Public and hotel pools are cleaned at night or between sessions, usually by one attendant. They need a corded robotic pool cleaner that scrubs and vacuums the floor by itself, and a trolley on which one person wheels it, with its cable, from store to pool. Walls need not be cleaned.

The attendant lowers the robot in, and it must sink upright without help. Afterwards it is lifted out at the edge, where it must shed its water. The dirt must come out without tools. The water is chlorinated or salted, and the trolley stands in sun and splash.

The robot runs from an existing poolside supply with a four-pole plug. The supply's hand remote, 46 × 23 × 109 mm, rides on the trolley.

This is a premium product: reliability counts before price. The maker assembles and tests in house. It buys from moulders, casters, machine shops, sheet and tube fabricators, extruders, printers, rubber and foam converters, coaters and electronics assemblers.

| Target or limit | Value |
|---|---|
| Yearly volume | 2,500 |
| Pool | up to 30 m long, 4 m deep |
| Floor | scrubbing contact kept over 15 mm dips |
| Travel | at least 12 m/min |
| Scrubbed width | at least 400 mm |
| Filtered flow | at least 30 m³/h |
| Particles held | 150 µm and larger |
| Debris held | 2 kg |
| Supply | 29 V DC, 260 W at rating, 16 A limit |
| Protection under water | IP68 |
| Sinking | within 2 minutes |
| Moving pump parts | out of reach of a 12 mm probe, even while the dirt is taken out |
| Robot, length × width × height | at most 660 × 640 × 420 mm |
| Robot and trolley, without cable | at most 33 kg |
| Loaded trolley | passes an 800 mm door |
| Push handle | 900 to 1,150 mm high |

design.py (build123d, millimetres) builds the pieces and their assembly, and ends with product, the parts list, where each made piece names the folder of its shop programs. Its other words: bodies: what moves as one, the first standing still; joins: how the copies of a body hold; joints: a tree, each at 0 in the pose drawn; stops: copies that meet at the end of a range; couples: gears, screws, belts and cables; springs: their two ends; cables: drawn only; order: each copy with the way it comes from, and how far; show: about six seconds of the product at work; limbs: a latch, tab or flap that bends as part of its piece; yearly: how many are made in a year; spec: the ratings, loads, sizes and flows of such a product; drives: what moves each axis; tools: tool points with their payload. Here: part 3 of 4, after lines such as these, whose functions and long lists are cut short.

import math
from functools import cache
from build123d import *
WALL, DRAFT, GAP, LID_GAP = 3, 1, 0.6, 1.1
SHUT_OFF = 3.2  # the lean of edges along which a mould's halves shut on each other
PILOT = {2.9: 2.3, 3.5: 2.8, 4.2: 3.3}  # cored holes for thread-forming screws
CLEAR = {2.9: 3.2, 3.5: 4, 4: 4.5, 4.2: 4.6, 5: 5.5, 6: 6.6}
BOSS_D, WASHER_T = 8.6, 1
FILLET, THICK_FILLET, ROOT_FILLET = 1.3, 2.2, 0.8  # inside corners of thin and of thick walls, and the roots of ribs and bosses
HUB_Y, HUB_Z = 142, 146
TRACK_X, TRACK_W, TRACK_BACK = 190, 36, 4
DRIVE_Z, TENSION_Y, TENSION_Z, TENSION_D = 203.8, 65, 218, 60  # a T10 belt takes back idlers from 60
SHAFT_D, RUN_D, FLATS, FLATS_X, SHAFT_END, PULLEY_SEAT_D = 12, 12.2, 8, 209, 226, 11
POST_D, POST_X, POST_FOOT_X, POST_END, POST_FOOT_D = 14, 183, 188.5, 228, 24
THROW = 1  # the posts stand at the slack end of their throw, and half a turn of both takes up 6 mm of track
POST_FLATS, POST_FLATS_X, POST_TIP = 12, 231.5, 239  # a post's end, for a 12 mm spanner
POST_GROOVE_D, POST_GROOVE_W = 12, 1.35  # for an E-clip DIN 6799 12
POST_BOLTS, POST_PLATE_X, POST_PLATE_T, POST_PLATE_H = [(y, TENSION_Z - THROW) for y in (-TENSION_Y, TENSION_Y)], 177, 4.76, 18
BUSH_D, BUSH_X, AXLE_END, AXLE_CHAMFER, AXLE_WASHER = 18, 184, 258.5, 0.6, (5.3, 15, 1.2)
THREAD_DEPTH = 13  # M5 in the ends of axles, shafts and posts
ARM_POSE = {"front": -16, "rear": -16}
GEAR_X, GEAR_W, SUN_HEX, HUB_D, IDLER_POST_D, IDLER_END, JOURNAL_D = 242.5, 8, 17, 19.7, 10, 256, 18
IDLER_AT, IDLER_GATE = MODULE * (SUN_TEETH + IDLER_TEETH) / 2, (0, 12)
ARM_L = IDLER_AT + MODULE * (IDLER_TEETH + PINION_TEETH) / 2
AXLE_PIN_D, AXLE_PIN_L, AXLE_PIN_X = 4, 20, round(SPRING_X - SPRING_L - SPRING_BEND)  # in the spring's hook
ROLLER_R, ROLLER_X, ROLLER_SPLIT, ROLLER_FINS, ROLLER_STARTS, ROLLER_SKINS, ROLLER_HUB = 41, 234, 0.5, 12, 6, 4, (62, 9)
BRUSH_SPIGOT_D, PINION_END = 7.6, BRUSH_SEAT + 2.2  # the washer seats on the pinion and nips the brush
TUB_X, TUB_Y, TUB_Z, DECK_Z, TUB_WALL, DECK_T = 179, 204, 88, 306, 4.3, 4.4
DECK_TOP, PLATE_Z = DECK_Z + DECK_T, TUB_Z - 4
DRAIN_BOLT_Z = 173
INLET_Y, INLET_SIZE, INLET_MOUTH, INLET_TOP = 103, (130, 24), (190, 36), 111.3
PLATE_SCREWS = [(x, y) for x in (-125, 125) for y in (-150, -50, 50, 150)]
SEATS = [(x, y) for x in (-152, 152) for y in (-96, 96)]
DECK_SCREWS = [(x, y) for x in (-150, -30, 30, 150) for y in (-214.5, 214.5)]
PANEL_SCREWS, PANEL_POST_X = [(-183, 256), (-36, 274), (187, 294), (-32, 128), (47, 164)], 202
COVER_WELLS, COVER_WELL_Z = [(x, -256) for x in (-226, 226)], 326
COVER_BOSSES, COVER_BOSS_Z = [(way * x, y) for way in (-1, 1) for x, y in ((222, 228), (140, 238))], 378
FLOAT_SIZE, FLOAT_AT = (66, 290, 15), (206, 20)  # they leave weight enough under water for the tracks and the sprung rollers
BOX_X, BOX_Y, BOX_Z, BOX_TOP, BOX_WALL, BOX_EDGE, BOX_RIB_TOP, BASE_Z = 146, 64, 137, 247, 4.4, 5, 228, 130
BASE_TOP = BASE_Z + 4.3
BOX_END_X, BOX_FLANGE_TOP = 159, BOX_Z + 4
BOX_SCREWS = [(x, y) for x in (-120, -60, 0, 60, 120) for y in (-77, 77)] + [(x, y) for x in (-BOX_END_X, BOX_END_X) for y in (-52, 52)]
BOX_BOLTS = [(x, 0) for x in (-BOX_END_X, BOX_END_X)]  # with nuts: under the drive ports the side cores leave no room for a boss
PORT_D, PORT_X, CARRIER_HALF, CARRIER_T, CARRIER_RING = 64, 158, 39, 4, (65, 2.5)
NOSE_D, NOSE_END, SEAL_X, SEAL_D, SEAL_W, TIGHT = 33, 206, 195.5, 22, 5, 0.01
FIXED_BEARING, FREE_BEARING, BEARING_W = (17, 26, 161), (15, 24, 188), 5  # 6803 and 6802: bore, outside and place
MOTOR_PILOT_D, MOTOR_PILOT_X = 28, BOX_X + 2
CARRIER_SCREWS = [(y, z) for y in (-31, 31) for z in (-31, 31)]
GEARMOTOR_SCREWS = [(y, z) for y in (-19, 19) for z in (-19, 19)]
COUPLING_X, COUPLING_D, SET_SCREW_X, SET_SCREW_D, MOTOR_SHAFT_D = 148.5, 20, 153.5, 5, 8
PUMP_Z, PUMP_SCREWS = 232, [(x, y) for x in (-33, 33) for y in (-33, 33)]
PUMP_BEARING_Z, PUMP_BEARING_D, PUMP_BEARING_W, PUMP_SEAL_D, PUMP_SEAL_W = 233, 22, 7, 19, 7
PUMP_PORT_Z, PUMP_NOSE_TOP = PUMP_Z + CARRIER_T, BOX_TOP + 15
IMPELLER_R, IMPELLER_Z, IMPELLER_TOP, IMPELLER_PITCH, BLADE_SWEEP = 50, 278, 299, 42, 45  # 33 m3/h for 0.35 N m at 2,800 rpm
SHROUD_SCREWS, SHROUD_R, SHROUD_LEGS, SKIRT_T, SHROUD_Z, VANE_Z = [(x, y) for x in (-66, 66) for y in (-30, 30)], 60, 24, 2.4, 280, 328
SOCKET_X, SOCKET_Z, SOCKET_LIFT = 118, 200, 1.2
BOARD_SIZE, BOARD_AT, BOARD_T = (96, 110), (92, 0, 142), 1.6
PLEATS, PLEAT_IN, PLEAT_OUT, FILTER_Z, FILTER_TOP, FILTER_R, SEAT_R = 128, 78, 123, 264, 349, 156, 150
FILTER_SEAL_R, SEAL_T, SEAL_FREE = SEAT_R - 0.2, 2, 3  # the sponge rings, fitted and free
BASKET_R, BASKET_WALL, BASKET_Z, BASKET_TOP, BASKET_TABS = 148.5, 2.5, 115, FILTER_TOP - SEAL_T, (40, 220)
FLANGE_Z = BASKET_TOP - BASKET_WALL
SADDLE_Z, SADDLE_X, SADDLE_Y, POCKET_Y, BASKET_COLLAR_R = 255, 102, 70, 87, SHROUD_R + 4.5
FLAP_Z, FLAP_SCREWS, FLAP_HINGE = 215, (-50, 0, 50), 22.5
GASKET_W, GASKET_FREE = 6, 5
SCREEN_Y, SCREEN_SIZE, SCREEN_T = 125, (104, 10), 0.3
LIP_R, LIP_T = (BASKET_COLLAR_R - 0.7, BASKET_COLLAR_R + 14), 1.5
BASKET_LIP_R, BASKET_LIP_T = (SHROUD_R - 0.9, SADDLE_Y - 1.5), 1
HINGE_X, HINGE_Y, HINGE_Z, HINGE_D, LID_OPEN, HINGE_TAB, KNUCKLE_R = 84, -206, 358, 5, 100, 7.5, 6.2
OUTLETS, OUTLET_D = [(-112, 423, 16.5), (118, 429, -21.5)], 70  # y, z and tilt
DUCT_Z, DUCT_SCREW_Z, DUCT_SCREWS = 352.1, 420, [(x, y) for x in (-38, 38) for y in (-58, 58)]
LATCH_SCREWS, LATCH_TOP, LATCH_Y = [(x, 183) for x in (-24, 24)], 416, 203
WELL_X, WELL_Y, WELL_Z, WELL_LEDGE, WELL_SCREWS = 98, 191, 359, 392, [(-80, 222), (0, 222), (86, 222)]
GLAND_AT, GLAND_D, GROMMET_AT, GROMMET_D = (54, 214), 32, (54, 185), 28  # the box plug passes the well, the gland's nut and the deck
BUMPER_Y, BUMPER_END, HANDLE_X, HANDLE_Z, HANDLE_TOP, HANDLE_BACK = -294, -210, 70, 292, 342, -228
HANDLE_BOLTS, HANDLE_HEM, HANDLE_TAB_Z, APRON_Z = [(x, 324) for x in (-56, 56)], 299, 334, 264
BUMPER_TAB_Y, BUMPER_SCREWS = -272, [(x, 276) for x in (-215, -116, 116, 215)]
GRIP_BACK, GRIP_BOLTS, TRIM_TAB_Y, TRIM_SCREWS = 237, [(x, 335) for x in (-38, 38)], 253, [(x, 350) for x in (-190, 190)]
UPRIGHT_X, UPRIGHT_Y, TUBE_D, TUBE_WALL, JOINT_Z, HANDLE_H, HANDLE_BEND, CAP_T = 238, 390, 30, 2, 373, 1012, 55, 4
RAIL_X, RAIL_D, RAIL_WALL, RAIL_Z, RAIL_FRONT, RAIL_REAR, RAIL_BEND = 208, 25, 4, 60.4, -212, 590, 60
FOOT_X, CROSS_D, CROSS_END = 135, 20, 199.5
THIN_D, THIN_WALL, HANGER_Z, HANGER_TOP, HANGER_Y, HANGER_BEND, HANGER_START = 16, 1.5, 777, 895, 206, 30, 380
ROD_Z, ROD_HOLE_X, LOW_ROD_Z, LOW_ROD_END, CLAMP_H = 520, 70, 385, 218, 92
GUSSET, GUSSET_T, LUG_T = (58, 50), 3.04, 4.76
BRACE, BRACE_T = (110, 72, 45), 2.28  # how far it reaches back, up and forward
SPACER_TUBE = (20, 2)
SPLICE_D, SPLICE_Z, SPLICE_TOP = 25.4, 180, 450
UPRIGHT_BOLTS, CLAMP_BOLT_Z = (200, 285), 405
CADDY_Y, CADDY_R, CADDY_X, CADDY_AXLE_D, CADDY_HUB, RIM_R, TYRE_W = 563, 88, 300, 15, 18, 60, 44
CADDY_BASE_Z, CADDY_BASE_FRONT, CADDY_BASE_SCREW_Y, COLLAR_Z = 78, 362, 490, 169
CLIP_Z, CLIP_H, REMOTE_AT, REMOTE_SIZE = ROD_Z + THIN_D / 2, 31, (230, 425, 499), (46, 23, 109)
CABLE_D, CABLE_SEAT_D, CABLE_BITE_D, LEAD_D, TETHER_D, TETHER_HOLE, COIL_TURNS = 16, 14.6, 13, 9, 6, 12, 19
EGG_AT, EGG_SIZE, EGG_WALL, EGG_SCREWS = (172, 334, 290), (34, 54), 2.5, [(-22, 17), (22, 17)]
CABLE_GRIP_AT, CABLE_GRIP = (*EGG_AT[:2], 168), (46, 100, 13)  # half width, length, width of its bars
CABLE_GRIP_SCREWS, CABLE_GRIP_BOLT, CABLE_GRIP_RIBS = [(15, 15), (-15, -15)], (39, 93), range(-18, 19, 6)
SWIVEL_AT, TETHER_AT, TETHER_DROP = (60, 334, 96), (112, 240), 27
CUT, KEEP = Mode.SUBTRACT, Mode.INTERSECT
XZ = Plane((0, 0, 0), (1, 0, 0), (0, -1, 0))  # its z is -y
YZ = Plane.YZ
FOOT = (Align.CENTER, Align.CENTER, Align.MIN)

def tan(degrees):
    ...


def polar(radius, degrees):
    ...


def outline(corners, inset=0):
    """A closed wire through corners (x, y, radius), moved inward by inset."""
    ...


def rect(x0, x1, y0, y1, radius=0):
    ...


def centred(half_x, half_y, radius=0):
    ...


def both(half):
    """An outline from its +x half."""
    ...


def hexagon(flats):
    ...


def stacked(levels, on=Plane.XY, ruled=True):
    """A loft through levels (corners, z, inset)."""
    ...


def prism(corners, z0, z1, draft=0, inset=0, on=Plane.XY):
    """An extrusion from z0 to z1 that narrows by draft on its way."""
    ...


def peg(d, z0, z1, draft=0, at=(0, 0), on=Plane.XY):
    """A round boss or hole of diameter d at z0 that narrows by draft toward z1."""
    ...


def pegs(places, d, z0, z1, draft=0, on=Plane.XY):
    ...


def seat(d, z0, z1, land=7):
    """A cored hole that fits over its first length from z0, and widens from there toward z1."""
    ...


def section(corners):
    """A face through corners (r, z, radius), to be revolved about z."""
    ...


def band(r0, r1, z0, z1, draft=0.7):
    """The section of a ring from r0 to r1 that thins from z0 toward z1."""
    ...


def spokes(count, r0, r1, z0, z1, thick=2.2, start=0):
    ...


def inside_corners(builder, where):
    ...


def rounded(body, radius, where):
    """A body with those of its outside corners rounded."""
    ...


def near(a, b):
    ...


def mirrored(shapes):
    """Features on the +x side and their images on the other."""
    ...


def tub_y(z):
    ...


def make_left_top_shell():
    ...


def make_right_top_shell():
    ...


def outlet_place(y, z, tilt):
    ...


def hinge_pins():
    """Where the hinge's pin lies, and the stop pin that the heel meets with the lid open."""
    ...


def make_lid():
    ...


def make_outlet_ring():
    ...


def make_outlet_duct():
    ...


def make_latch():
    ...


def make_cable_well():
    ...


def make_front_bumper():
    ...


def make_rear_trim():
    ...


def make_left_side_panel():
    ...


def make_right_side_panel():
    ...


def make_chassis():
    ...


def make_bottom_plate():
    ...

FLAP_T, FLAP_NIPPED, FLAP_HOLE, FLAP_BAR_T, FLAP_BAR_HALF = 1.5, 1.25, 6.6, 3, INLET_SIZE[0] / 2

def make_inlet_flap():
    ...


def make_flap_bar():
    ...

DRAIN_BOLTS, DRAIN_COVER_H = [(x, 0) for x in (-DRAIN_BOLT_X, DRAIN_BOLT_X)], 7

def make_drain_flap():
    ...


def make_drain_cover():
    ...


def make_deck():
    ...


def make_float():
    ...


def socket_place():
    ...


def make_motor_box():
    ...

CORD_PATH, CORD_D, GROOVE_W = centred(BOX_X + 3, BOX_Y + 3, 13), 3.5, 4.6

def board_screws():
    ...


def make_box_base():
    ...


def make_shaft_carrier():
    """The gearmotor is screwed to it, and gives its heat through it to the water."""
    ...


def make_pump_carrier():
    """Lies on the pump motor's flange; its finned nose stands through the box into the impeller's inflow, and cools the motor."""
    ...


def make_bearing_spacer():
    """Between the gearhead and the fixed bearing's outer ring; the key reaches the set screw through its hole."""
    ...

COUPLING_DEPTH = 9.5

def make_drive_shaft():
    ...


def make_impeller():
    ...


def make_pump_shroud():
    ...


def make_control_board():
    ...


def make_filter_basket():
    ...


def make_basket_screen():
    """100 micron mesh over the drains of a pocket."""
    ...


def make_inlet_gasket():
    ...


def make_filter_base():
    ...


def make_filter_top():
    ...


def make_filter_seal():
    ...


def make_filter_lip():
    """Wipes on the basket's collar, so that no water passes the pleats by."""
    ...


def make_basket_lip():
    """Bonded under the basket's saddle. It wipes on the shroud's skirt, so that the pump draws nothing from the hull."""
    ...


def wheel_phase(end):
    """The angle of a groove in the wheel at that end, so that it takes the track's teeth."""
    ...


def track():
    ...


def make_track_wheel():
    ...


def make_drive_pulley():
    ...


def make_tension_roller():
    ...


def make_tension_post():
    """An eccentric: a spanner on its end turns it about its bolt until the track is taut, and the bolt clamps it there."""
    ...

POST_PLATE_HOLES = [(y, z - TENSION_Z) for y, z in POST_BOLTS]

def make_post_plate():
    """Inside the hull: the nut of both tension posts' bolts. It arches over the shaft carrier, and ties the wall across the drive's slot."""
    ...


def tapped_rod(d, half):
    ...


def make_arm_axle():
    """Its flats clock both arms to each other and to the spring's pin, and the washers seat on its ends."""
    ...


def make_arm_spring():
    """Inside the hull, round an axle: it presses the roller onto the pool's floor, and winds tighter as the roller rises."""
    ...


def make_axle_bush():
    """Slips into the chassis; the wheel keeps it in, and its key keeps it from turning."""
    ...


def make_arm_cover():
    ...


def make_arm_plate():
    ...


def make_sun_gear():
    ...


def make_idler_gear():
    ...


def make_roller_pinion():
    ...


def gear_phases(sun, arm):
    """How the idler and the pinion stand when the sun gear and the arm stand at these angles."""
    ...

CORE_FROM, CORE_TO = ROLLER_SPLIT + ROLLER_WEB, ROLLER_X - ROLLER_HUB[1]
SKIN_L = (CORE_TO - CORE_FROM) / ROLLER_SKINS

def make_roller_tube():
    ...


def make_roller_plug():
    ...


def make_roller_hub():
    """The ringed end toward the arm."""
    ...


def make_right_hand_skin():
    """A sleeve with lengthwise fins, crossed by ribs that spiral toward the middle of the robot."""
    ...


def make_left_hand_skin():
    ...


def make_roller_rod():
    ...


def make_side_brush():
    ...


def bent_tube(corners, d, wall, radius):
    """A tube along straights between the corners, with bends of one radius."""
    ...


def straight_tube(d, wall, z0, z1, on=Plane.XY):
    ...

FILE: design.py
HANDLE_PATH = [(-UPRIGHT_X, UPRIGHT_Y, JOINT_Z), (-UPRIGHT_X, UPRIGHT_Y, HANDLE_H), (UPRIGHT_X, UPRIGHT_Y, HANDLE_H), (UPRIGHT_X, UPRIGHT_Y, JOINT_Z)]
HANGER_PATH = [(x, y, z) for x, way in ((-UPRIGHT_X, 1), (UPRIGHT_X, -1))
               for y, z in [(HANGER_START, HANGER_Z), (HANGER_Y, HANGER_Z), (HANGER_Y, HANGER_TOP)][::way]]
RAIL_PATH = [(-RAIL_X, RAIL_REAR, RAIL_Z), (-RAIL_X, RAIL_FRONT, RAIL_Z), (RAIL_X, RAIL_FRONT, RAIL_Z), (RAIL_X, RAIL_REAR, RAIL_Z)]
THIN_HOLE = 25.4 * 41 / 64  # the drill for the holes that tubes are welded into


def make_handle():
    with BuildPart() as handle:
        add(bent_tube(HANDLE_PATH, TUBE_D, TUBE_WALL, HANDLE_BEND))
        add(pegs([(x, HANGER_Z) for x in (-UPRIGHT_X, UPRIGHT_X)], THIN_HOLE, -UPRIGHT_Y, 20 - UPRIGHT_Y, on=XZ), mode=CUT)
        add(pegs([(x, CLAMP_BOLT_Z) for x in (-UPRIGHT_X, UPRIGHT_X)], CLEAR[6], -20 - UPRIGHT_Y, 20 - UPRIGHT_Y, on=XZ), mode=CUT)
        add(peg(THIN_HOLE, -UPRIGHT_X, UPRIGHT_X + 20, at=(UPRIGHT_Y, ROD_Z), on=YZ), mode=CUT)
    return handle.part


def make_hanger():
    return bent_tube(HANGER_PATH, THIN_D, THIN_WALL, HANGER_BEND)


GUSSET_PLAN = [(0, 0), (0, -GUSSET[1]), (5, -GUSSET[1]), (GUSSET[0], -5), (GUSSET[0], 0)]


def make_gusset():
    with BuildPart() as gusset:
        extrude(Face(outline(GUSSET_PLAN)), GUSSET_T, dir=(0, 0, 1))
    return gusset.part


ROD_SPAN = (-UPRIGHT_X + 8, UPRIGHT_X + 13)


def cross_rod(x0, x1):
    with BuildPart() as rod:
        add(straight_tube(THIN_D, THIN_WALL, x0, x1, YZ))
        add(pegs([(x, 0) for x in (-ROD_HOLE_X, ROD_HOLE_X)], CLEAR[6], -10, 10, on=XZ), mode=CUT)  # for the power supply's bracket
    return rod.part


def make_upper_rod():
    return cross_rod(*ROD_SPAN)


def make_lower_rod():
    return cross_rod(-LOW_ROD_END, LOW_ROD_END)


def make_upright():
    with BuildPart() as upright:
        add(straight_tube(TUBE_D, TUBE_WALL, CAP_T, JOINT_Z))
        add(pegs([(0, z) for z in UPRIGHT_BOLTS], CLEAR[6], -20, 20, on=XZ), mode=CUT)
    return upright.part


def make_splice_tube():
    with BuildPart() as splice:
        add(straight_tube(SPLICE_D, TUBE_WALL, SPLICE_Z, SPLICE_TOP))
        add(pegs([(0, z) for z in (*UPRIGHT_BOLTS, CLAMP_BOLT_Z)], CLEAR[6], -20, 20, on=XZ), mode=CUT)
    return splice.part


def make_rail():
    with BuildPart() as rail:
        add(bent_tube(RAIL_PATH, RAIL_D, RAIL_WALL, RAIL_BEND))
        add(pegs([(x, CADDY_BASE_SCREW_Y) for x in (-RAIL_X, RAIL_X)], PILOT[4.2], RAIL_Z, RAIL_Z + 15), mode=CUT)
    return rail.part


def make_cross_tube():
    """Notched to fit between the rails, which stay whole where they are bent most."""
    with BuildPart() as tube:
        add(straight_tube(CROSS_D, TUBE_WALL, -CROSS_END, CROSS_END, YZ))
        add(pegs([(x, 0) for x in (-RAIL_X, RAIL_X)], RAIL_D, -20, 20, on=XZ), mode=CUT)
    return tube.part


BRACE_PLAN = [(-BRACE[2], -7), (BRACE[0], -7), (BRACE[0], 7), (8, BRACE[1]), (-8, BRACE[1]), (-20, 13), (-BRACE[2], 4)]


def make_brace():
    """Lies between an upright and the rail, and carries the handle's moment when the caddy is tipped onto its wheels."""
    with BuildPart() as brace:
        extrude(Face(outline(BRACE_PLAN)), BRACE_T, dir=(0, 0, 1))
    return brace.part


FOOT_TOP = RAIL_Z - 4


def make_foot():
    with BuildPart() as foot:
        add(straight_tube(TUBE_D, TUBE_WALL, CAP_T, FOOT_TOP))
        add(peg(RAIL_D, -20, 20, at=(0, RAIL_Z), on=YZ), mode=CUT)
    return foot.part


LUG_HIGH = CADDY_R - RAIL_Z - RAIL_D / 2
LUG_PLAN = [(-24, -LUG_HIGH), (24, -LUG_HIGH), (24, 2 - LUG_HIGH), (7, 14, 9), (-7, 14, 9), (-24, 2 - LUG_HIGH)]


def make_axle_lug():
    with BuildPart() as lug:
        extrude(Face(outline(LUG_PLAN)), LUG_T, dir=(0, 0, 1))
        add(peg(CADDY_AXLE_D + 0.3, 0, LUG_T), mode=CUT)
    return lug.part


CADDY_AXLE_END, SPACER_SPAN = CADDY_X + CADDY_HUB + 0.4, (RAIL_X + LUG_T / 2, CADDY_X - CADDY_HUB - 0.4)


def make_caddy_axle():
    return tapped_rod(CADDY_AXLE_D, CADDY_AXLE_END)


def make_wheel_spacer():
    with BuildPart() as spacer:
        add(straight_tube(*SPACER_TUBE, *SPACER_SPAN))
    return spacer.part


def make_caddy_wheel():
    bore, half = CADDY_AXLE_D / 2 + 0.15, CADDY_HUB
    side = [(bore + 0.18, half), (bore + 3.2, half), (bore + 3.5, 1.5), (RIM_R - 3.2, 1.5), (RIM_R - 2.9, half), (RIM_R - 0.3, half)]
    side += [(RIM_R, 1.4), (RIM_R + 2, 0.8)]  # a bead keeps the tyre on
    with BuildPart() as wheel:
        revolve(section([(bore, 0), *side, *((r, -z) for r, z in side[::-1])]), Axis.Z)
        for way in (-1, 1):
            add(spokes(8, bore + 2, RIM_R - 2, way, way * (half - 2), 2.8, 10))
            revolve(band(20, 23, way, way * (half - 1)), Axis.Z)
    return wheel.part


def make_tyre():
    half = TYRE_W / 2
    side = [(RIM_R - 1.2, CADDY_HUB), (RIM_R + 5, half, 4), (CADDY_R - 8, half, 10), (CADDY_R - 1.5, 13)]
    for z in (11, 4.5):  # tread grooves
        side += [(CADDY_R - z / 12, z), (CADDY_R - 1.8, z - 0.5), (CADDY_R - 1.8, z - 1.5), (CADDY_R - (z - 4.5) / 12, z - 2)]
    with BuildPart() as tyre:
        revolve(section(side + [(c[0], -c[1], *c[2:]) for c in side[::-1]]), Axis.Z)
    return tyre.part


def fender(wall=0):
    """The mudguard over the +x wheel, as a whole round."""
    crown = [(0, 262 + wall), (104, 267 + wall, 0), (126 - wall, 270 + wall, 20 - wall), (126 - wall, 328 - wall, 24 - wall), (98, 333 - wall),
             (0, 338 - wall)]
    return Plane((0, CADDY_Y, CADDY_R), (0, 1, 0), (1, 0, 0)).location * Solid.revolve(section(crown), 360, Axis.Z)


def fender_openings():
    """The mudguard's open side and tail, on the +x side."""
    r, foot = 95, -30
    front = -r * tan(45 - SHUT_OFF / 2)
    side = [(r, foot, 0), (r, r, r - 0.01), (front, r, r - 0.01), (front - tan(SHUT_OFF) * (r - foot), foot, 0)]  # a round that runs out straight at the front
    return [prism([(CADDY_Y + y, CADDY_R + z, radius) for y, z, radius in side], 315, 400, on=YZ),
            prism([(CADDY_Y + 15, 0), (760, 0), (760, 215), (CADDY_Y + 62, 172), (CADDY_Y + 22, 150)], 0, 400, on=YZ)]


@cache
def caddy_base_body(wall=0):
    floor = CADDY_BASE_Z - wall
    arch = prism(both([(340, 60), (330, 98 - wall), (268, 104 - wall, 30), (215, 165 - wall, 160), (90, 200 - wall, 300)]), -700, -300, on=XZ)
    plan = both([(296, CADDY_BASE_FRONT, 10), (330, 478, 0), (280, 492, 0), (268, CADDY_Y + 14, 0)])
    hump = lambda r: [(268 - r, 60), (272 + r, 60), (270 + r, 98 + r, r - 1), (270 - r, 98 + r, r - 1)]
    swell = stacked([(hump(30), -355, wall), (hump(20), -480, wall)], XZ) & prism(rect(200, 340, CADDY_BASE_FRONT + 1, 470), floor, 220, 3, wall)
    parts = [swell, peg(62 - 2 * wall, floor, COLLAR_Z - wall, 3, (UPRIGHT_X, UPRIGHT_Y + 3)), fender(wall)]
    slope = prism([(300, 60), (600, 60), (600, 112), (410, 204, 150), (300, 204)], -400, 400, inset=wall, on=YZ)
    body = arch & slope & prism(plan, floor, 220, 3, wall)
    for part in mirrored([part & prism(rect(200, 400, 300, 800), floor, 300) for part in parts]):
        body = body.fuse(part)
    return body


def caddy_base_openings():
    axle = prism([(CADDY_Y - 13, 60), (CADDY_Y + 40, 60), (CADDY_Y + 40, CADDY_R + 13), (CADDY_Y - 11, CADDY_R + 13, 10)], -275, 275, on=YZ)
    return mirrored([*fender_openings(), peg(30, -375, -300, at=(272, CADDY_BASE_Z), on=XZ)]) + [axle]


def make_caddy_base():
    wells, rail_top = [(x, CADDY_BASE_SCREW_Y) for x in (-RAIL_X, RAIL_X)], RAIL_Z + RAIL_D / 2
    with BuildPart() as base:
        add(caddy_base_body())
        add(caddy_base_body(WALL), mode=CUT)
        add([well & caddy_base_body(WALL / 2).fuse(prism(centred(250, 600), 70, 90)) for well in pegs(wells, 16, rail_top, 220, -DRAFT)])
        add(pegs([(x, UPRIGHT_Y) for x in (-UPRIGHT_X, UPRIGHT_X)], TUBE_D + 7, COLLAR_Z - 1, COLLAR_Z + 4, 2))
        add(caddy_base_openings(), mode=CUT)
        add(pegs([(x, UPRIGHT_Y) for x in (-UPRIGHT_X, UPRIGHT_X)], TUBE_D + 0.7, COLLAR_Z - 6, COLLAR_Z + 4, DRAFT), mode=CUT)
        add(pegs(wells, 10.4, rail_top + WALL, 220, -DRAFT) + pegs(wells, CLEAR[4.2], rail_top, rail_top + WALL), mode=CUT)
    return base.part


CLAMP_ROD, CLAMP_BOLT = LOW_ROD_Z - JOINT_Z, CLAMP_BOLT_Z - JOINT_Z


def clamp(way):
    """The sleeve over an upright's joint, with a socket for the lower rod and a fork for the plug's lead; way points outward."""
    half, bore, fork = CLAMP_H / 2, TUBE_D / 2 + 2.2, LEAD_D / 2 + 1.4
    side = Plane((0, 0, CLAMP_ROD), (0, 1, 0), (way, 0, 0))
    with BuildPart() as sleeve:
        revolve(section([(0, -half), (bore + 2.8, -half), (bore + 4.3, 0, 300), (bore + 2.8, half), (0, half)]), Axis.Z)
        add([peg(THIN_D + 6, -38, -15, -DRAFT, on=side), *(prism(rect(-6, 6, v - 1.7, v + 1.7), 17, 38, 0.6, on=side) for v in (-fork, fork))])
        fillet(inside_corners(sleeve, lambda at: True), ROOT_FILLET)
        add([peg(12.6, 15, 21.5, 2, (0, CLAMP_BOLT), XZ), peg(13.6, -15, -21.5, 2, (0, CLAMP_BOLT), XZ)])
        for end in (-half, half):
            fluted = peg(2 * bore, 0, end, -0.6).cut(*spokes(6, TUBE_D / 2 + 0.15, bore + 3, 0, end, 2.8, 30))
            add(rounded(fluted, ROOT_FILLET, lambda at: near(at.Z, end / 2)), mode=CUT)
        add([peg(THIN_D + 0.2, -38, LOW_ROD_END - UPRIGHT_X + 0.2, on=side), peg(CLEAR[6], -25, 25, at=(0, CLAMP_BOLT), on=XZ)], mode=CUT)
    return sleeve.part


def make_handle_clamp():
    return clamp(1)


def holster(wall=0):
    """The cup that the remote stands in, about the upright's axis."""
    plan = centred(REMOTE_SIZE[0] / 2 + 2.8, REMOTE_SIZE[1] / 2 + 2.8, 10)
    return Pos(REMOTE_AT[0] - UPRIGHT_X, REMOTE_AT[1] - UPRIGHT_Y) * prism(plan, REMOTE_AT[2] - CLIP_Z - 2.5 + wall, CLIP_H, -DRAFT, wall)


def make_remote_clip():
    """A jaw that snaps round the upright and stands on the upper rod, and behind it a cup for the remote."""
    with BuildPart() as clip:
        add([peg(TUBE_D + 6.6, CLIP_H, 0, 0.6), holster(), *(prism(rect(x - 1.3, x + 1.3, 13, 21.5), CLIP_H, 0, 0.6) for x in (-7, 5))])
        add([seat(TUBE_D - 0.04, CLIP_H, 0, 3), holster(2.5), prism([(0, 0), (-21, -9), (-21, -25), (21, -25), (21, -9)], 0, CLIP_H, 0.6)], mode=CUT)
    return clip.part


# On the cable
def egg(wall=0):
    across, long = EGG_SIZE[0] - wall, EGG_SIZE[1] - wall
    arc = Edge.make_ellipse(long, across, start_angle=0, end_angle=180)
    return Solid.revolve(Face(Wire([arc, Edge.make_line((-long, 0), (long, 0))])), 360, Axis.X)


EGG_BOSSES = [(x, -y) for x, y in EGG_SCREWS]


def make_cable_float_half():
    """Two of these close round the cable; each gives two screws and takes two."""
    upper = prism(centred(80, 80), 0, 60)
    with BuildPart() as half:
        add(Rot(-90, 0, 0) * egg() & upper)
        add(egg(EGG_WALL).cut(*pegs(EGG_SCREWS, 12.4, 0, 50, -DRAFT), *pegs(EGG_BOSSES, 7.4, 0, 50, -DRAFT)), mode=CUT)
        add([peg(CABLE_SEAT_D, -60, 60, on=YZ), *pegs(EGG_SCREWS, 7.6, WALL, 50, -DRAFT), *pegs(EGG_SCREWS, CLEAR[3.5], 0, WALL),
             *pegs(EGG_BOSSES, PILOT[3.5] + 0.2, 0, 22, 0.55)], mode=CUT)
    return half.part


def make_cable_float_core():
    """Closed-cell foam in each half: the shell floods, and the two cores give the lift that carries the swivel."""
    with BuildPart() as core:
        add(Rot(-90, 0, 0) * egg(EGG_WALL + 0.1) & prism(centred(80, 80), 0.1, 60))
        add([peg(CABLE_D + 0.2, -60, 60, on=YZ), *pegs(EGG_BOSSES, 8, 0, 50, -DRAFT),
             *(prism(rect(x - 6.5, x + 6.5, y - 6.5, 50, 6.4), 0, 50, -DRAFT) for x, y in EGG_SCREWS)], mode=CUT)
    return core.part


def cable_grip_body(wall=0):
    half, long, bar = CABLE_GRIP
    frame = prism(rect(-half, half, 20, long, 9), -wall, 8 - wall, 3, wall) - prism(rect(bar - half, half - bar, 20 + bar, long - bar, 4), -wall, 9, -3, -wall)
    return frame.fuse(prism(rect(-27, 27, -24, 29, 6), -wall, 15 - wall, 3, wall))


def make_cable_grip_half():
    """Two of these make the grip that the robot is drawn in by; four screws round the cable sink their ribs into its jacket."""
    takers, corners = [(-x, y) for x, y in CABLE_GRIP_SCREWS], [(way * CABLE_GRIP_BOLT[0], CABLE_GRIP_BOLT[1]) for way in (1, -1)]
    ribs = [prism(rect(x - 0.8, x + 0.8, -13, 13), 0, 20, -DRAFT) for x in CABLE_GRIP_RIBS]
    with BuildPart() as half:
        add(cable_grip_body())
        add(cable_grip_body(2.5).cut(*pegs(CABLE_GRIP_SCREWS, 12.4, 0, 20, -DRAFT), *pegs(takers, 7.4, 0, 20, -DRAFT), *ribs,
                                     *pegs(corners, 9.4, 0, 20, -DRAFT)), mode=CUT)
        add([peg(CABLE_BITE_D, -22, 22, on=YZ), *mirrored([peg(CABLE_SEAT_D, 22, 30, on=YZ)])], mode=CUT)
        add(pegs(CABLE_GRIP_SCREWS, 7.6, WALL, 20, -DRAFT) + pegs(CABLE_GRIP_SCREWS, CLEAR[3.5], 0, WALL)
            + pegs(takers, PILOT[3.5] + 0.1, 0, 12.5, 0.55), mode=CUT)
        add([peg(CLEAR[3.5], 0, 8, -0.6, corners[0]), peg(PILOT[3.5] + 0.1, 0, 8, 0.55, corners[1])], mode=CUT)
        add(peg(TETHER_D + 0.6, -CABLE_GRIP[0] - 1, CABLE_GRIP[0] + 1, at=(TETHER_DROP, 0), on=YZ) - prism(centred(40, 60), -9, 9), mode=CUT)
    return half.part


# Bought parts
def screw(d, long, head, high, point):
    """A pan head screw with a cross recess."""
    with BuildPart() as part:
        revolve(section([(0, -long), (point[0] / 2, -long), (d / 2, point[1] - long), (d / 2, 0), (head / 2, 0), (head / 2, high, high / 2),
                         (0, high)]), Axis.Z)
        add([Rot(0, 0, a) * prism(centred(0.27 * head, 0.06 * head), high, high / 2) for a in (0, 90)], mode=CUT)
    return part.part


@cache
def tapping_screw(d, long):
    return screw(d, long, round(1.9 * d, 1), round(0.83 * d, 1), (0.2 * d, 0.8 * d))


@cache
def pan_screw(d, long):
    return screw(d, long, {4: 8, 5: 9.5, 6: 12}[d], {4: 3.1, 5: 3.7, 6: 4.6}[d], (0.76 * d, 0.12 * d))


def cap_screw(long):
    """M5, with a hexagon socket."""
    with BuildPart() as part:
        revolve(section([(0, -long), (1.9, -long), (2.5, 0.6 - long), (2.5, 0), (4.25, 0), (4.25, 5, 0.5), (0, 5)]), Axis.Z)
        add(prism(hexagon(4), 2.25, 5), mode=CUT)
    return part.part


def ring(bore, outside, high):
    with BuildPart() as part:
        revolve(band(bore / 2, outside / 2, 0, high, 0), Axis.Z)
    return part.part


def post_clip():
    with BuildPart() as part:
        add(ring(POST_GROOVE_D, 23, POST_GROOVE_W - 0.05))
        add(prism(rect(0, 12, -5.2, 5.2), 0, POST_GROOVE_W), mode=CUT)
    return part.part


def outer_ring(bore, outside, x):
    return Pos(0, 0, x) * ring(bore + 3.5, outside, BEARING_W)


def inner_ring(bore, _, x):
    return Pos(0, 0, x) * ring(bore, bore + 2.9, BEARING_W)


def nut(d, flats, high, collar=0):
    with BuildPart() as part:
        add([prism(hexagon(flats), 0, high), peg(flats - 0.5, 0, high + collar)])
        add(peg(d, 0, high + collar), mode=CUT)
    return part.part


def turned(corners):
    with BuildPart() as part:
        revolve(section(corners), Axis.Z)
    return part.part


def grooved_pin(d, long):
    return turned([(0, 0), (d / 2 - 0.5, 0), (d / 2, 0.5), (d / 2, long - 0.5), (d / 2 - 0.5, long), (0, long)])


def lip_seal(shaft, seat_d, high):
    """At its free sizes: over the seat's, and under the shaft's."""
    bore, outside = shaft - 0.6, seat_d + 0.25
    return turned([(outside / 2, 0), (outside / 2, high), (outside / 2 - 1.2, high), (outside / 2 - 1.2, 1.2), (bore / 2 + 1.8, 1.2),
                   (bore / 2 + 1.5, high - 1), (bore / 2, high - 1.5), (bore / 2 + 0.6, 0)])


def grommet(bore, hole):
    r = hole / 2
    return turned([(bore / 2, -2), (r, -2), (r + 0.9, 0), (r, 0), (r, DECK_T), (r + 2.5, DECK_T), (r + 2.5, DECK_T + 2), (bore / 2, DECK_T + 2)])


def o_ring(bore, cord):
    with BuildPart() as part:
        Torus((bore + cord) / 2, cord / 2)
    return part.part


def box_cord():
    path = outline(CORD_PATH)
    with BuildPart() as part:
        sweep(Face(Wire.make_circle(CORD_D / 2, Plane(path @ 0, z_dir=path % 0))), path)
    return part.part


def gearmotor():
    with BuildPart() as part:
        revolve(section([(0, 46), (22, 46, 2), (22, 100), (21, 100), (21, BOX_X - 3), (31.4, BOX_X - 3), (31.4, BOX_X),
                         (MOTOR_PILOT_D / 2, BOX_X), (MOTOR_PILOT_D / 2, MOTOR_PILOT_X), (MOTOR_SHAFT_D / 2 + 0.05, MOTOR_PILOT_X),
                         (MOTOR_SHAFT_D / 2 + 0.05, 124.9), (0, 124.9)]), Axis.Z)
        add(pegs(GEARMOTOR_SCREWS, CLEAR[3.5], BOX_X - 3, BOX_X), mode=CUT)
    return part.part


def gearmotor_shaft():
    with BuildPart() as part:
        add(peg(MOTOR_SHAFT_D - 0.02, 125, COUPLING_X + COUPLING_DEPTH - 0.5))
        add(prism(rect(3.5, 5, -4, 4), COUPLING_X, PORT_X), mode=CUT)
    return part.part


def pump_motor():
    with BuildPart() as part:
        revolve(section([(0, 141), (14, 141), (14, 144), (38, 144, 3), (38, PUMP_Z - 1), (0, PUMP_Z - 1)]), Axis.Z)
        add(prism(centred(39, 39, 6), PUMP_Z - 3, PUMP_Z))
        add([peg(MOTOR_SHAFT_D + 0.1, 199.9, PUMP_Z), *pegs(PUMP_SCREWS, CLEAR[4.2], PUMP_Z - 3, PUMP_Z)], mode=CUT)
    return part.part


def pump_shaft():
    top = IMPELLER_TOP - 3
    with BuildPart() as part:
        add(peg(MOTOR_SHAFT_D, 200, top))
        add([prism([(4.1, IMPELLER_Z - 4), (3, IMPELLER_Z), (3, top), (5, top)], -4, 4, on=XZ), peg(4, top - 12, top)], mode=CUT)
    return part.part


def pleat_pack():
    star = lambda less: [polar((PLEAT_OUT if k % 2 else PLEAT_IN + 10) - less, 180 * k / PLEATS) for k in range(2 * PLEATS)]
    with BuildPart() as part:
        extrude(Face(Wire.make_polygon(star(0)), [Wire.make_polygon(star(10))]), FILTER_TOP - FILTER_Z, dir=(0, 0, 1))
    return part.part


def block(x, y, z, radius):
    with BuildPart() as part:
        Box(x, y, z, align=FOOT)
        fillet(part.edges(), radius)
    return part.part


def remote():
    _, thick, high = REMOTE_SIZE
    with BuildPart() as part:
        add(block(*REMOTE_SIZE, 8))
        add([prism(rect(-13, 13, high - 42, high - 14, 2), -thick, 0.6 - thick / 2, on=XZ),
             peg(28, -thick, 0.8 - thick / 2, at=(0, 42), on=XZ) - peg(11, -thick, 0, at=(0, 42), on=XZ)], mode=CUT)  # display and direction pad
    return part.part


def cable_gland():
    with BuildPart() as part:
        add([peg(GLAND_D, -11, 0), prism(hexagon(36), 0, 5)])
        revolve(section([(0, 5), (17.5, 5), (17.5, 28, 7), (0, 28)]), Axis.Z)
        add(peg(CABLE_D + 0.2, -11, 28), mode=CUT)
    return part.part


def tube_cap(d, wall=TUBE_WALL, head=CAP_T):
    rim, bore = d / 2 - 0.3, d / 2 - wall + 0.01
    return turned([(0, -head), (rim, -head, 0.6 * head), (rim, 0), (bore, 0), (bore, 12), (bore - 2, 12), (bore - 2, 0), (0, 0)])


# Places
def facing(at, way):
    """At a point, with z along way."""
    return Location(Plane(at, z_dir=way))


def up(spots, z):
    return [Pos(x, y, z) for x, y in spots]


def down(spots, z):
    return [Location((x, y, z), (180, 0, 0)) for x, y in spots]


def fore(spots, y):
    return [facing((x, y, z), (0, -1, 0)) for x, z in spots]


def aft(spots, y):
    return [facing((x, y, z), (0, 1, 0)) for x, z in spots]


def within(frames, places):
    return [frame * place for frame in frames for place in places]


def spin(angle):
    return Rot(0, 0, angle)


ENDS = [Location(), spin(180)]
SIDES = [end * YZ.location for end in ENDS]  # left (+x), right
CORNERS = [(0, -1, "front"), (0, 1, "rear"), (1, 1, "front"), (1, -1, "rear")]  # side, its end in that side's frame, the arms that it belongs to
HUBS = [SIDES[side] * Pos(end * HUB_Y, HUB_Z) for side, end, _ in CORNERS]
ARM_ANGLES = [ARM_POSE[arms] if end > 0 else 180 - ARM_POSE[arms] for _, end, arms in CORNERS]
WHEEL_ANGLES = [wheel_phase(end) for _, end, _ in CORNERS]
ARMS = [hub * spin(angle) for hub, angle in zip(HUBS, ARM_ANGLES)]
AXLES, SPRINGS = [ARMS[0], ARMS[3]], [HUBS[0], HUBS[3]]
AXLE_PINS = within(AXLES, [facing((0, SHAFT_D / 2, AXLE_PIN_X), (0, -1, 0))])
WHEELS = [hub * spin(angle) for hub, angle in zip(HUBS, WHEEL_ANGLES)]
IDLERS = [arm * Pos(IDLER_AT, 0) * spin(gear_phases(sun, angle)[0] - angle) for arm, sun, angle in zip(ARMS, WHEEL_ANGLES, ARM_ANGLES)]
ROLLERS = [arm * Pos(ARM_L, 0) * spin(gear_phases(sun, angle)[1] - angle) for arm, sun, angle in zip(ARMS, WHEEL_ANGLES, ARM_ANGLES)]
DRIVES = within(SIDES, [Pos(0, DRIVE_Z)])
POSTS = within(SIDES, [Pos(y, TENSION_Z) * spin(90) for y in (-TENSION_Y, TENSION_Y)])

POST_PLATES = within(SIDES, [Pos(0, TENSION_Z, POST_PLATE_X - POST_PLATE_T)])
DRAINS = within(ENDS, [Location((0, -tub_y(DRAIN_BOLT_Z), DRAIN_BOLT_Z), (90 + DRAFT, 0, 0))])
FLAPS = within(ENDS, [Pos(0, INLET_Y - FLAP_HINGE, FLAP_Z)])
UPRIGHTS = [Pos(UPRIGHT_X, UPRIGHT_Y), Pos(-UPRIGHT_X, UPRIGHT_Y) * spin(180)]
CADDY_HUBS = [Pos(0, CADDY_Y, CADDY_R) * side for side in SIDES]
EGG = [Location(EGG_AT, (0, 90, 0)) * Rot(a, 0, 0) for a in (90, 270)]
CABLE_GRIPS = [Location(Plane(CABLE_GRIP_AT, (0, 0, way), (0, -way, 0))) for way in (1, -1)]
SOCKET, SWIVEL = socket_place() * Pos(0, 0, SOCKET_LIFT), facing(SWIVEL_AT, (-1, 0, 0))
SKIN_PLACES = [Pos(0, 0, CORE_FROM + k * SKIN_L) for k in range(ROLLER_SKINS)]
PANEL_PLACES = [facing((way * (PANEL_POST_X + WALL), y, z), (way, 0, 0)) for way in (1, -1) for y, z in PANEL_SCREWS]
BOLT_PLACES = [(x, z) for x in (UPRIGHT_X, -UPRIGHT_X) for z in UPRIGHT_BOLTS]
CLAMP_PLACES = [(x, CLAMP_BOLT_Z) for x in (UPRIGHT_X, -UPRIGHT_X)]
PLUG_AT, BRACE_X = (-200, 436, 215), (RAIL_X + RAIL_D / 2 + UPRIGHT_X - TUBE_D / 2) / 2


def each(places, piece):
    return [place * piece for place in places]


if __name__ == "__main__":
    assembly = Compound(children=[
        Location() * make_chassis(),  # Chassis-1
        Location() * make_bottom_plate(),  # Bottom plate-1
        *each(down(PLATE_SCREWS, PLATE_Z), tapping_screw(4.2, 16)),  # Bottom plate screw
        *each(DRAINS, make_drain_flap()),  # Drain flap
        *each(DRAINS, make_drain_cover()),  # Drain cover
        *each(within(DRAINS, up(DRAIN_BOLTS, DRAIN_COVER_H)), pan_screw(4, 20)),  # Drain bolt
        *each(within(DRAINS, down(DRAIN_BOLTS, -TUB_WALL)), nut(4, 7, 3.2, 1.8)),  # Drain nut
        Location() * make_deck(),  # Deck-1
        *each(up(DECK_SCREWS, DECK_TOP), tapping_screw(4.2, 16)),  # Deck screw
        Pos(*GROMMET_AT, DECK_Z) * grommet(LEAD_D, GROMMET_D),  # Lead grommet-1
        Pos(*TETHER_AT, DECK_Z) * grommet(TETHER_D, TETHER_HOLE),  # Line grommet-1
        *each(up([(way * FLOAT_AT[0], FLOAT_AT[1]) for way in (1, -1)], DECK_TOP), make_float()),  # Float

        Location() * make_motor_box(),  # Motor box-1
        Location() * make_box_base(),  # Box base-1
        Pos(0, 0, (BASE_TOP + BOX_Z) / 2) * box_cord(),  # Box seal-1
        *each(down(BOX_SCREWS, BASE_Z), tapping_screw(3.5, 16)),  # Box screw
        *each(down(BOX_BOLTS, BASE_Z), pan_screw(4, 20)),  # Box bolt
        *each(up(BOX_BOLTS, BOX_FLANGE_TOP), nut(4, 7, 3.2, 1.8)),  # Box nut
        *each(up(SEATS, BASE_TOP), tapping_screw(4.2, 16)),  # Seat screw
        Pos(BOARD_AT) * make_control_board(),  # Control board-1
        *each(up(board_screws(), BOARD_AT[2] + BOARD_T), tapping_screw(2.9, 9.5)),  # Board screw
        Pos(-100, 0, BASE_TOP) * block(34, 70, 14, 5),  # Desiccant-1
        socket_place() * ring(20, 27, 1.5),  # Socket gasket-1
        SOCKET * turned([(0, -13), (10, -13), (10, 0), (14, 0), (14, 3), (10, 3), (10, 16), (0, 16)]),  # Power socket-1
        socket_place() * down([(0, 0)], -BOX_WALL)[0] * nut(20, 25, 4),  # Socket nut-1
        SOCKET * turned([(0, 16), (10, 16), (10, 5), (13, 5), (13, 24, 2), (9, 24), (5.5, 42), (0, 42)]),  # Box plug-1
        *each(DRIVES, gearmotor()),  # Gearmotor
        *each(DRIVES, gearmotor_shaft()),  # Gearmotor shaft
        *each(within(DRIVES, down(GEARMOTOR_SCREWS, BOX_X - 3)), tapping_screw(3.5, 13)),  # Gearmotor screw
        *each(DRIVES, make_shaft_carrier()),  # Shaft carrier
        *each(within(DRIVES, [Pos(0, 0, PORT_X + 0.95)]) + [Pos(0, 0, PUMP_PORT_Z - 0.95)], o_ring(*CARRIER_RING)),  # Carrier seal
        *each(within(DRIVES, up(CARRIER_SCREWS, PORT_X + CARRIER_T)), tapping_screw(4.2, 13)),  # Carrier screw
        *each(DRIVES, outer_ring(*FIXED_BEARING)),  # Fixed bearing
        *each(DRIVES, inner_ring(*FIXED_BEARING)),  # Fixed bearing inner
        *each(DRIVES, outer_ring(*FREE_BEARING)),  # Free bearing
        *each(DRIVES, inner_ring(*FREE_BEARING)),  # Free bearing inner
        *each(DRIVES, make_bearing_spacer()),  # Bearing spacer
        *each(within(DRIVES, [Pos(0, 0, SEAL_X + z) for z in (0, SEAL_W)]), lip_seal(SHAFT_D, SEAL_D, SEAL_W)),  # Drive shaft seal
        *each(DRIVES, make_drive_shaft()),  # Drive shaft
        *each(within(DRIVES, [facing((9.5, 0, SET_SCREW_X), (1, 0, 0))]), turned([(0, 0), (2.5, 0), (2.5, -5.4), (1.9, -6), (0, -6)])),  # Set screw
        Location() * pump_motor(),  # Pump motor-1
        Location() * pump_shaft(),  # Pump shaft-1
        Location() * make_pump_carrier(),  # Pump carrier-1
        *each(down(PUMP_SCREWS, PUMP_Z - 3), tapping_screw(4.2, 16)),  # Pump screw
        Pos(0, 0, PUMP_BEARING_Z) * ring(13.1, PUMP_BEARING_D, PUMP_BEARING_W),  # Pump bearing-1
        Pos(0, 0, PUMP_BEARING_Z) * ring(MOTOR_SHAFT_D, 12.5, PUMP_BEARING_W),  # Pump bearing inner-1
        *each([Pos(0, 0, BOX_TOP + z) for z in (0, PUMP_SEAL_W)], lip_seal(MOTOR_SHAFT_D, PUMP_SEAL_D, PUMP_SEAL_W)),  # Pump seal
        Location() * make_impeller(),  # Impeller-1
        Pos(0, 0, IMPELLER_TOP) * pan_screw(4, 12),  # Impeller screw-1
        Location() * make_pump_shroud(),  # Pump shroud-1
        *each(up(SHROUD_SCREWS, BOX_TOP + WALL), tapping_screw(4.2, 13)),  # Shroud screw
        Location() * make_filter_basket(),  # Filter basket-1
        Pos(0, 0, SADDLE_Z - BASKET_LIP_T) * make_basket_lip(),  # Basket lip-1
        *each(within(ENDS, [Pos(0, SCREEN_Y, BASKET_Z + BASKET_WALL)]), make_basket_screen()),  # Basket screen
        *each(within(ENDS, [Pos(0, INLET_Y, BASKET_Z - GASKET_FREE)]), make_inlet_gasket()),  # Inlet gasket
        *each(FLAPS, make_inlet_flap()),  # Inlet flap
        *each(within(FLAPS, [Pos(0, 0, FLAP_NIPPED)]), make_flap_bar()),  # Flap bar
        *each(within(FLAPS, up([(x, 0) for x in FLAP_SCREWS], FLAP_NIPPED + FLAP_BAR_T)), tapping_screw(3.5, 13)),  # Flap screw
        Location() * make_filter_base(),  # Filter base-1
        Pos(0, 0, FILTER_Z) * pleat_pack(),  # Pleat pack-1
        Location() * make_filter_top(),  # Filter top-1
        *each([Pos(0, 0, z - SEAL_FREE) for z in (FILTER_TOP, FLANGE_Z)], make_filter_seal()),  # Filter seal
        Pos(0, 0, FILTER_Z - WALL - LIP_T) * make_filter_lip(),  # Filter lip-1

        Location() * make_left_top_shell(),  # Left top shell-1
        Location() * make_right_top_shell(),  # Right top shell-1
        *each(up(COVER_WELLS, COVER_WELL_Z + WALL) + down(COVER_BOSSES, COVER_BOSS_Z - WALL), tapping_screw(4.2, 16)),  # Cover screw
        Location() * make_lid(),  # Lid-1
        *each([facing((way * (HINGE_X - 8), *at), (way, 0, 0)) for way in (1, -1) for at in hinge_pins()], grooved_pin(HINGE_D, 16)),  # Hinge pin
        *each([outlet_place(*outlet) for outlet in OUTLETS], make_outlet_ring()),  # Outlet ring
        Location() * make_outlet_duct(),  # Outlet duct-1
        *each(down(DUCT_SCREWS, DUCT_SCREW_Z - 2.5), tapping_screw(4.2, 13)),  # Duct screw
        Location() * make_latch(),  # Latch-1
        *each(up(LATCH_SCREWS, LATCH_TOP), tapping_screw(3.5, 13)),  # Latch screw
        Location() * make_cable_well(),  # Cable well-1
        *each(up(WELL_SCREWS, WELL_Z + WALL), tapping_screw(4.2, 13)),  # Well screw
        Pos(*GLAND_AT, WELL_Z + WALL) * cable_gland(),  # Cable gland-1
        down([GLAND_AT], WELL_Z)[0] * nut(GLAND_D, 38, 6),  # Gland nut-1
        Location() * make_front_bumper(),  # Front bumper-1
        Location() * make_rear_trim(),  # Rear trim-1
        *each(fore(HANDLE_BOLTS, HANDLE_BACK - WALL) + aft(GRIP_BOLTS, GRIP_BACK + WALL), pan_screw(5, 16)),  # Handle bolt
        *each(aft(HANDLE_BOLTS, HANDLE_BACK + WALL) + fore(GRIP_BOLTS, GRIP_BACK - WALL), nut(5, 8, 4.7, 1.5)),  # Handle nut
        *each(aft(BUMPER_SCREWS, BUMPER_TAB_Y + WALL) + fore(TRIM_SCREWS, TRIM_TAB_Y - WALL), tapping_screw(4.2, 16)),  # Bumper screw
        Location() * make_left_side_panel(),  # Left side panel-1
        Location() * make_right_side_panel(),  # Right side panel-1
        *each(PANEL_PLACES, tapping_screw(4.2, 16)),  # Panel screw

        *each(DRIVES, make_drive_pulley()),  # Drive pulley
        *each(within(DRIVES, [Pos(0, 0, SHAFT_END + 3.5)]), pan_screw(5, 12)),  # Pulley screw
        *each(POST_PLATES, make_post_plate()),  # Post plate
        *each(POSTS, make_tension_post()),  # Tension post
        *each(within(POSTS, [Pos(0, 0, POST_END) * spin(180)]), post_clip()),  # Post clip
        *each(within(POSTS, [Pos(-THROW, 0, POST_TIP)]), cap_screw(70)),  # Tension bolt
        *each(POSTS, make_tension_roller()),  # Tension roller
        *each(within(SIDES, [Pos(0, 0, TRACK_X)]), track()),  # Track
        *each(HUBS, make_axle_bush()),  # Axle bush
        *each(AXLES, make_arm_axle()),  # Arm axle
        *each(AXLE_PINS, grooved_pin(AXLE_PIN_D, AXLE_PIN_L)),  # Axle pin
        *each(SPRINGS, make_arm_spring()),  # Arm spring
        *each(WHEELS, make_track_wheel()),  # Track wheel
        *each(WHEELS, make_sun_gear()),  # Sun gear
        *each(IDLERS, make_idler_gear()),  # Idler gear
        *each(ROLLERS, make_roller_pinion()),  # Roller pinion
        *each(ARMS, make_arm_plate()),  # Arm plate
        *each(ARMS, make_arm_cover()),  # Arm cover
        *each(within(ARMS, [Pos(0, 0, AXLE_END)]), ring(*AXLE_WASHER)),  # Axle washer
        *each(within(ARMS, [Pos(0, 0, AXLE_END + AXLE_WASHER[2])]), pan_screw(5, 12)),  # Axle screw
        *each(within(ARMS, [Pos(IDLER_AT, 0, IDLER_END + 2.5)]), tapping_screw(4.2, 16)),  # Arm screw
        *each(ROLLERS, make_roller_tube()),  # Roller tube
        *each(within(ROLLERS, down([(0, 0)], ROLLER_SPLIT)), make_roller_plug()),  # Roller plug
        *each(within(ROLLERS, [Pos(0, 0, ROLLER_X)]), make_roller_hub()),  # Roller hub
        *each(within([ROLLERS[0], ROLLERS[3]], SKIN_PLACES), make_right_hand_skin()),  # Right hand skin
        *each(within([ROLLERS[1], ROLLERS[2]], SKIN_PLACES), make_left_hand_skin()),  # Left hand skin
        *each(ROLLERS[:2], make_roller_rod()),  # Roller rod
        *each(ROLLERS, make_side_brush()),  # Side brush
        *each(within(ROLLERS, [Pos(0, 0, PINION_END)]), ring(4.3, 12, WASHER_T)),  # Brush washer
        *each(within(ROLLERS, [Pos(0, 0, PINION_END + WASHER_T)]), tapping_screw(4.2, 16)),  # Brush screw
        *each(EGG, make_cable_float_half()),  # Cable float half
        *each(EGG, make_cable_float_core()),  # Cable float core
        *each(within(EGG, up(EGG_SCREWS, WALL)), tapping_screw(3.5, 13)),  # Cable float screw
        *each(CABLE_GRIPS, make_cable_grip_half()),  # Cable grip half
        *each(within(CABLE_GRIPS, up(CABLE_GRIP_SCREWS, WALL)), tapping_screw(3.5, 13)),  # Cable grip screw
        *each(within(CABLE_GRIPS, up([CABLE_GRIP_BOLT], 8)), tapping_screw(3.5, 16)),  # Grip frame screw
        SWIVEL * turned([(0, 0), (10, 0), (12, 18), (21, 26, 6), (21, 88, 2), (12.1, 88), (12.1, 50), (0, 50)]),  # Swivel-1
        SWIVEL * turned([(0, 50.1), (12, 50.1), (12, 88.3), (21, 88.3), (21, 104, 6), (12, 112), (10, 130), (0, 130)]),  # Swivel rotor-1

        Location() * make_rail(),  # Rail-1
        Pos(0, UPRIGHT_Y, RAIL_Z) * make_cross_tube(),  # Cross tube-1
        *each(UPRIGHTS, make_upright()),  # Upright
        *each([Pos(x - BRACE_T / 2, UPRIGHT_Y, RAIL_Z) * YZ.location for x in (BRACE_X, -BRACE_X)], make_brace()),  # Brace
        *each(up([(x, RAIL_FRONT) for x in (FOOT_X, -FOOT_X)], 0), make_foot()),  # Foot
        *each(up([(x, y) for half, y in ((FOOT_X, RAIL_FRONT), (UPRIGHT_X, UPRIGHT_Y)) for x in (half, -half)], CAP_T), tube_cap(TUBE_D)),  # Foot cap
        *each(fore([(x, RAIL_Z) for x in (RAIL_X, -RAIL_X)], RAIL_REAR), tube_cap(RAIL_D, RAIL_WALL)),  # Rail cap
        *each(within(CADDY_HUBS, [Pos(0, 0, RAIL_X - LUG_T / 2)]), make_axle_lug()),  # Axle lug
        CADDY_HUBS[0] * make_caddy_axle(),  # Caddy axle-1
        *each(CADDY_HUBS, make_wheel_spacer()),  # Wheel spacer
        *each(within(CADDY_HUBS, [Pos(0, 0, CADDY_X)]), make_caddy_wheel()),  # Caddy wheel
        *each(within(CADDY_HUBS, [Pos(0, 0, CADDY_X)]), make_tyre()),  # Tyre
        *each(within(CADDY_HUBS, [Pos(0, 0, CADDY_AXLE_END)]), ring(5.3, 20, 1.2)),  # Wheel washer
        *each(within(CADDY_HUBS, [Pos(0, 0, CADDY_AXLE_END + 1.2)]), pan_screw(5, 12)),  # Wheel screw
        Location() * make_caddy_base(),  # Caddy base-1
        *each(up([(x, CADDY_BASE_SCREW_Y) for x in (RAIL_X, -RAIL_X)], RAIL_Z + RAIL_D / 2 + WALL), tapping_screw(4.2, 13)),  # Base screw
        *each(UPRIGHTS, make_splice_tube()),  # Splice tube
        *each(fore(BOLT_PLACES, UPRIGHT_Y - TUBE_D / 2), pan_screw(6, 40)),  # Upright bolt
        *each(aft(BOLT_PLACES, UPRIGHT_Y + TUBE_D / 2) + aft(CLAMP_PLACES, UPRIGHT_Y + 21.5), nut(6, 10, 5.2, 1.8)),  # Caddy nut
        *each(within(UPRIGHTS, [Pos(0, 0, JOINT_Z)]), make_handle_clamp()),  # Handle clamp
        *each(fore(CLAMP_PLACES, UPRIGHT_Y - 21.5), pan_screw(6, 50)),  # Clamp bolt
        Pos(0, UPRIGHT_Y, LOW_ROD_Z) * make_lower_rod(),  # Lower rod-1
        Location() * make_handle(),  # Handle-1
        Location() * make_hanger(),  # Hanger-1
        *each([Location(Plane((x + GUSSET_T / 2, UPRIGHT_Y - TUBE_D / 2, HANGER_Z - THIN_D / 2), (0, -1, 0), (-1, 0, 0))) for x in (UPRIGHT_X, -UPRIGHT_X)], make_gusset()),  # Gusset
        Pos(0, UPRIGHT_Y, ROD_Z) * make_upper_rod(),  # Upper rod-1
        facing((ROD_SPAN[1], UPRIGHT_Y, ROD_Z), (-1, 0, 0)) * tube_cap(THIN_D, THIN_WALL, 2),  # Rod cap-1
        Pos(UPRIGHT_X, UPRIGHT_Y, CLIP_Z) * make_remote_clip(),  # Remote clip-1
        Pos(REMOTE_AT) * remote(),  # Remote-1
        facing(PLUG_AT, (1, 0, 0)) * turned([(0, 0), (5, 0), (9, 26), (12, 26), (12, 34), (14, 34), (14, 58, 2), (10, 58), (10, 68), (0, 68)]),  # Supply plug-1
    ])


def copies(piece, *numbers):
    """Names of a piece's copies: the first so many, or those from one number to another."""
    first, last = numbers if len(numbers) == 2 else (1, numbers[0])
    return [f"{piece}-{k}" for k in range(first, last + 1)]


def made(name, material, finish, **words):
    return {name: {"folder": name.lower().replace(" ", "_"), "material": material, "finish": finish, **words}}


def bought(name, what, finish="stainless steel", **words):
    return {name: {"bought": what, "finish": finish, **words}}


def thread(male, d, pitch, z0, z1, at=(0, 0)):
    return {"male": male, "d": d, "pitch": pitch, "from": [*at, z0], "to": [*at, z1]}


def put(names, way=None, travel=40, **words):
    names = [names] if isinstance(names, str) else names
    return {"put": names, **({"from": list(way), "travel": travel} if way else {}), **words}


def group(name, *steps):
    return {"group": name, "steps": list(steps)}


GREY, BLUE, DARK, BLACK, WHITE, COAT = "#c4c5c6 plastic", "#1c48a8 rubber", "#26323b plastic", "#151515 plastic", "#e8e6dc plastic", "#d6d3d4 paint"
STEEL, ALLOY, TUBE_ALLOY, DIE_ALLOY, ACETAL = "stainless steel 316", "aluminium 6061-T6", "aluminium 6063-T6", "aluminium A380", "acetal (POM)"
SPRING_STEEL = "stainless spring steel 301"
GEARMOTOR = "brushless DC motor 24 V 30 W with 60:1 gearhead and Hall sensors"
PUMP = "DC pump motor 24 V 105 W, 2800 rpm, with thermal cut-out"
SLIP_RING = "in-line cable swivel with slip ring, IP68, 4 poles, 20 A"
UP, DOWN, FRONT, REAR, LEFT, RIGHT = (0, 0, 1), (0, 0, -1), (0, -1, 0), (0, 1, 0), (1, 0, 0), (-1, 0, 0)
OUTWARD, INWARD, SIDE_NAMES = [LEFT, RIGHT], [RIGHT, LEFT], ["left", "right"]
CORNER_NAMES = [f"{SIDE_NAMES[side]} {arms}" for side, _, arms in CORNERS]
SKINS = [copies(f"{hand} hand skin", first, first + ROLLER_SKINS - 1)
         for hand, first in (("Right", 1), ("Left", 1), ("Left", ROLLER_SKINS + 1), ("Right", ROLLER_SKINS + 1))]


def end_holes(half0, half1):
    return [thread(False, 5, 0.8, half0, half0 + THREAD_DEPTH), thread(False, 5, 0.8, half1, half1 - THREAD_DEPTH)]


pieces = {
    **made("Chassis", "PP-GF30", "#a9abad plastic"), **made("Bottom plate", "PP-GF30", GREY), **made("Deck", "ABS", DARK),
    **made("Inlet flap", "rubber EPDM", "black rubber"), **made("Flap bar", "ABS", GREY), **made("Drain flap", "rubber EPDM", "black rubber"),
    **made("Drain cover", "ASA", GREY), **made("Float", "foam", "white foam"),  # closed-cell PVC
    **made("Motor box", "PBT-GF30", BLACK), **made("Box base", "PBT-GF30", BLACK),
    **made("Shaft carrier", DIE_ALLOY, "black paint"), **made("Pump carrier", DIE_ALLOY, "black paint"),
    **made("Bearing spacer", TUBE_ALLOY, "aluminium"),
    **made("Drive shaft", STEEL, "stainless steel", threads=[thread(False, 5, 0.8, SHAFT_END, SHAFT_END - THREAD_DEPTH)]),
    **made("Control board", "FR4", "green plastic"), **made("Impeller", "PA6-GF30", "#e6dcae plastic"), **made("Pump shroud", "ABS", BLACK),
    **made("Filter base", "ABS", WHITE), **made("Filter top", "ABS", WHITE), **made("Filter seal", "foam", "black rubber"),  # closed-cell EPDM sponge
    **made("Inlet gasket", "foam", "black rubber"),  # the same sponge
    **made("Filter lip", "rubber EPDM", "black rubber"), **made("Basket lip", "rubber EPDM", "black rubber"),
    **made("Filter basket", "ABS", WHITE), **made("Basket screen", "fabric", "white fabric"),
    **made("Left top shell", "ASA", GREY), **made("Right top shell", "ASA", GREY),
    **made("Lid", "ASA", GREY), **made("Outlet ring", "ASA", BLACK), **made("Outlet duct", "ABS", BLACK),
    **made("Latch", ACETAL, "#2b2d2f plastic"), **made("Cable well", "ASA", "#2b2d2f plastic"), **made("Front bumper", "PP", DARK),
    **made("Rear trim", "PP", DARK),
    **made("Left side panel", "ASA", GREY), **made("Right side panel", "ASA", GREY),

    **made("Drive pulley", ACETAL, WHITE), **made("Tension roller", ACETAL, WHITE),
    **made("Tension post", STEEL, "stainless steel"), **made("Axle bush", ACETAL, WHITE),
    **made("Post plate", STEEL, "stainless steel", threads=[thread(False, 5, 0.8, 0, POST_PLATE_T, at) for at in POST_PLATE_HOLES]),
    **made("Arm axle", STEEL, "stainless steel", threads=end_holes(-AXLE_END, AXLE_END)),
    **made("Arm spring", SPRING_STEEL, "stainless steel"),
    **made("Track wheel", ACETAL, BLACK), **made("Sun gear", ACETAL, WHITE), **made("Idler gear", ACETAL, WHITE),
    **made("Roller pinion", ACETAL, WHITE),
    **made("Arm plate", "PP-GF30", GREY), **made("Arm cover", "PP-GF30", GREY),
    **made("Roller tube", "PVC", "grey plastic"), **made("Roller plug", "ABS", BLACK), **made("Roller hub", "ABS", BLACK),
    **made("Right hand skin", "TPE", BLACK), **made("Left hand skin", "TPE", BLACK),
    **made("Roller rod", STEEL, "stainless steel"), **made("Side brush", "TPE", BLACK), **made("Cable float half", "PP", "#1f5fb8 plastic"),
    **made("Cable float core", "foam", "white foam"), **made("Cable grip half", "PP", BLACK),
